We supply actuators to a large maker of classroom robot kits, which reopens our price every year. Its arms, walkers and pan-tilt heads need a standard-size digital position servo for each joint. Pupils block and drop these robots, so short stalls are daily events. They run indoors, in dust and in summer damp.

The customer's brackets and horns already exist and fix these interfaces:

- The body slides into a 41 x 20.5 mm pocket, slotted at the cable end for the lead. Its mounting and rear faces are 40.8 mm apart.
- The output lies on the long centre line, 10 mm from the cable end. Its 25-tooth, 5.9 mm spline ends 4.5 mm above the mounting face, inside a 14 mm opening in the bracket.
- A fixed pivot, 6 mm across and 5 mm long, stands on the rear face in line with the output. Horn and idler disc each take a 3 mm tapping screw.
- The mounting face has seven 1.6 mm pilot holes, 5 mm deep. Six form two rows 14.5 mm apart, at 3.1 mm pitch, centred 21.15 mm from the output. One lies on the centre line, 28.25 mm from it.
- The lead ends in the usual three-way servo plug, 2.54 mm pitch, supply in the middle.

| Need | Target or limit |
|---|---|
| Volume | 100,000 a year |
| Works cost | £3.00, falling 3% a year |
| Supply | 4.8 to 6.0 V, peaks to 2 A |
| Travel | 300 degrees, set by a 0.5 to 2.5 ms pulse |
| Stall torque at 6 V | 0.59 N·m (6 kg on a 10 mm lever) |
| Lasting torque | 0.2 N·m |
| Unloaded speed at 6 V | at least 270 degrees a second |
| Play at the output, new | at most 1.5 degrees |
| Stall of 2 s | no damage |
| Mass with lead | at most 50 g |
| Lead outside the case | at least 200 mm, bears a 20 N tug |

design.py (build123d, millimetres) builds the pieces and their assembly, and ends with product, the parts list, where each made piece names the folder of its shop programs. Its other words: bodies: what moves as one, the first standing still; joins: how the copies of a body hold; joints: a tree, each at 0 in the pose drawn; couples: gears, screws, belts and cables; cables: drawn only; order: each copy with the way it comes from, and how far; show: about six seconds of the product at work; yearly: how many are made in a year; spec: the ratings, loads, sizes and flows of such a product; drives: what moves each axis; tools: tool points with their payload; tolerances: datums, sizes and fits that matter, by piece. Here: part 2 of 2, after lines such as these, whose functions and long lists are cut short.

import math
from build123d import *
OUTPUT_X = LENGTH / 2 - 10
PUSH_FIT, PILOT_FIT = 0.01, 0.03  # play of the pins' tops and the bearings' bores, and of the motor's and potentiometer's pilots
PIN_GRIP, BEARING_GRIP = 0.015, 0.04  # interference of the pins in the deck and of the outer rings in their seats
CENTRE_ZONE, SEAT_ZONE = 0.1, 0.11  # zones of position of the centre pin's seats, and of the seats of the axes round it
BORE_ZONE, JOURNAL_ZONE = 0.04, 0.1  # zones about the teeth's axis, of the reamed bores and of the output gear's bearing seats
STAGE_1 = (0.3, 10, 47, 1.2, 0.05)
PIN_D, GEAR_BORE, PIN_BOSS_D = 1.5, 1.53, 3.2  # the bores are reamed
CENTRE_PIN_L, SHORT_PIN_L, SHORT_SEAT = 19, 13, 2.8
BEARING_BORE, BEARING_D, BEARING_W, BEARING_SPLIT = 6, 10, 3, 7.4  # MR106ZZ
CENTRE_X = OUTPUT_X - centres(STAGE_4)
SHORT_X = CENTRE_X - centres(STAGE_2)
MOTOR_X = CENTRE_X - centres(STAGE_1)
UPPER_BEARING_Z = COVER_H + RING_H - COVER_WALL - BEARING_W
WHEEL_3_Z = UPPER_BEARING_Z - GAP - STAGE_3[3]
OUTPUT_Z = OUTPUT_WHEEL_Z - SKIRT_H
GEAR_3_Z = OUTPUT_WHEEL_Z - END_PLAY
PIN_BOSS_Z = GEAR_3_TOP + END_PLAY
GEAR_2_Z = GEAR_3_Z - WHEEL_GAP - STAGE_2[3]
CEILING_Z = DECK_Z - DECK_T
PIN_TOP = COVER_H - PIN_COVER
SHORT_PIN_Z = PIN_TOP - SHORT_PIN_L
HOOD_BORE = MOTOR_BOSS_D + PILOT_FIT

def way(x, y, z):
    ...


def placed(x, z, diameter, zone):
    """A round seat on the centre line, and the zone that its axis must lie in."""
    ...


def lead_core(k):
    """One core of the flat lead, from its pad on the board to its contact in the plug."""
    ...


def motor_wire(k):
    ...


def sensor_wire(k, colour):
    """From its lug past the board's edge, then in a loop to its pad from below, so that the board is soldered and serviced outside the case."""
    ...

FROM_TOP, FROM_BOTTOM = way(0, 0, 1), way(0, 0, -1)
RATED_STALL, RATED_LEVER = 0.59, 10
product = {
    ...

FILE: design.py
    # Rails: V+, 4.8 to 6 V, 0.9 A stalled and 1.8 A on reversing, from the host through plug and lead; 3.3 V, 10 mA, from the board's regulator.
    # Motor: bridge Q1 to Q4 (4 A at least), by the two red wires. Potentiometer: 3.3 V, ground and the controller's analogue input, by the three thin wires.
    # Command: the lead's third core, to the controller's timer input. The bridge brakes by shorting the motor; the host stops the drive by cutting V+.
    "cables": [*(lead_core(k) for k in (-1, 0, 1)), motor_wire(0), motor_wire(1),
               sensor_wire(0, "black"), sensor_wire(1, "yellow"), sensor_wire(2, "red")],
    "order": [
        {"put": ["Middle case-1"]},
        {"put": ["Centre pin-1", "Short pin-1"], "from": FROM_TOP, "travel": 15},  # pressed while an anvil can back the deck
        {"group": "motor", "steps": [
            {"put": ["Motor-1", "Motor shaft-1"]},
            {"put": ["Motor pinion-1"], "from": FROM_TOP, "travel": 6}]},  # a flat punch stops on the shaft's end; the anvil bears on its other end
        {"put": ["@motor"], "from": FROM_BOTTOM, "travel": 25},
        {"put": ["Motor screw-1", "Motor screw-2"], "from": FROM_TOP, "travel": 22},
        {"put": ["Potentiometer-1", "Potentiometer shaft-1"], "from": FROM_BOTTOM, "travel": 28},  # with its three wires on, which hang out of the case
        {"put": ["Potentiometer screw-1", "Potentiometer screw-2"], "from": FROM_BOTTOM, "travel": 18},
        {"put": ["First gear-1"], "from": FROM_TOP, "travel": 18},
        {"put": ["Second gear-1"], "from": FROM_TOP, "travel": 16},
        {"group": "output shaft", "steps": [
            {"put": ["Output gear-1"]},
            {"put": ["Bearing outer ring-1", "Bearing inner ring-1"], "from": FROM_BOTTOM, "travel": 8}]},  # pressed by the outer ring
        {"put": ["@output shaft"], "from": FROM_TOP, "travel": 16},  # an anvil backs the potentiometer
        {"put": ["Third gear-1"], "from": FROM_TOP, "travel": 20},
        {"group": "cover", "steps": [
            {"put": ["Gear cover-1"]},
            {"put": ["Bearing inner ring-2", "Bearing outer ring-2"], "from": FROM_BOTTOM, "travel": 16}]},  # pressed by the outer ring
        {"put": ["@cover"], "from": FROM_TOP, "travel": 22},
        {"put": ["Insulating pad-1"], "from": FROM_BOTTOM, "travel": 18},
        {"put": ["Control board-1"], "from": FROM_BOTTOM, "travel": 16},  # all its wires are soldered outside the case first
        {"put": ["Strain relief-1"], "from": FROM_BOTTOM, "travel": 12},  # it comes with the board, moulded on the lead
        {"put": ["Bottom cover-1"], "from": FROM_BOTTOM, "travel": 16},
        {"put": [f"Case screw-{k}" for k in (1, 2, 3, 4)], "from": FROM_TOP, "travel": 42},
        {"put": ["Label-1"], "from": way(0, 1, 0), "travel": 10},
        {"put": ["Plug-1"], "from": way(0, 1, 0), "travel": 10},  # it comes crimped on the lead
    ],
    "show": [
        {"move": {"output": 150}, "seconds": 1.2},
        {"move": {"output": -150}, "seconds": 2},
        {"move": {"output": 60}, "seconds": 1.4},
        {"move": {"output": -30}, "seconds": 0.8},
        {"move": {"output": 0}, "seconds": 0.6},
    ],
    # What sets the gears' centre distances is held closer than the general tolerance. The reaming jigs centre the gears on their teeth.
    "tolerances": {
        "Middle case": {"features": [placed(CENTRE_X, CEILING_Z, PIN_D - PIN_GRIP, CENTRE_ZONE),
                                     placed(SHORT_X, SHORT_PIN_Z + SHORT_SEAT / 2, PIN_D - PIN_GRIP, SEAT_ZONE),
                                     placed(MOTOR_X, CEILING_Z, HOOD_BORE, SEAT_ZONE),
                                     placed(OUTPUT_X, OUTPUT_Z + BEARING_W / 2, BEARING_BORE - PUSH_FIT, SEAT_ZONE)]},
        "Gear cover": {"features": [placed(CENTRE_X, (PIN_BOSS_Z + PIN_TOP) / 2, PIN_D + PUSH_FIT, CENTRE_ZONE),
                                    placed(SHORT_X, (PIN_BOSS_Z + PIN_TOP) / 2, PIN_D + PUSH_FIT, SEAT_ZONE),
                                    placed(OUTPUT_X, UPPER_BEARING_Z + BEARING_W / 2, BEARING_D - BEARING_GRIP, SEAT_ZONE)]},
        "First gear": {"features": [placed(0, STAGE_1[3], GEAR_BORE, BORE_ZONE)]},
        "Second gear": {"features": [placed(0, WHEEL_3_Z - GEAR_2_Z, GEAR_BORE, BORE_ZONE)]},
        "Third gear": {"features": [placed(0, WHEEL_3_Z - GEAR_3_Z, GEAR_BORE, BORE_ZONE)]},
        "Output gear": {"features": [placed(0, BEARING_W / 2, BEARING_D - BEARING_GRIP, JOURNAL_ZONE),
                                     placed(0, UPPER_BEARING_Z + BEARING_W / 2 - OUTPUT_Z, BEARING_BORE - PUSH_FIT, JOURNAL_ZONE)]},
    },
    "spec": {
        "grams": 45,
        "volts": 6,
        "loads": [{"joint": "output", "newton_metres": RATED_STALL}],
    },
}
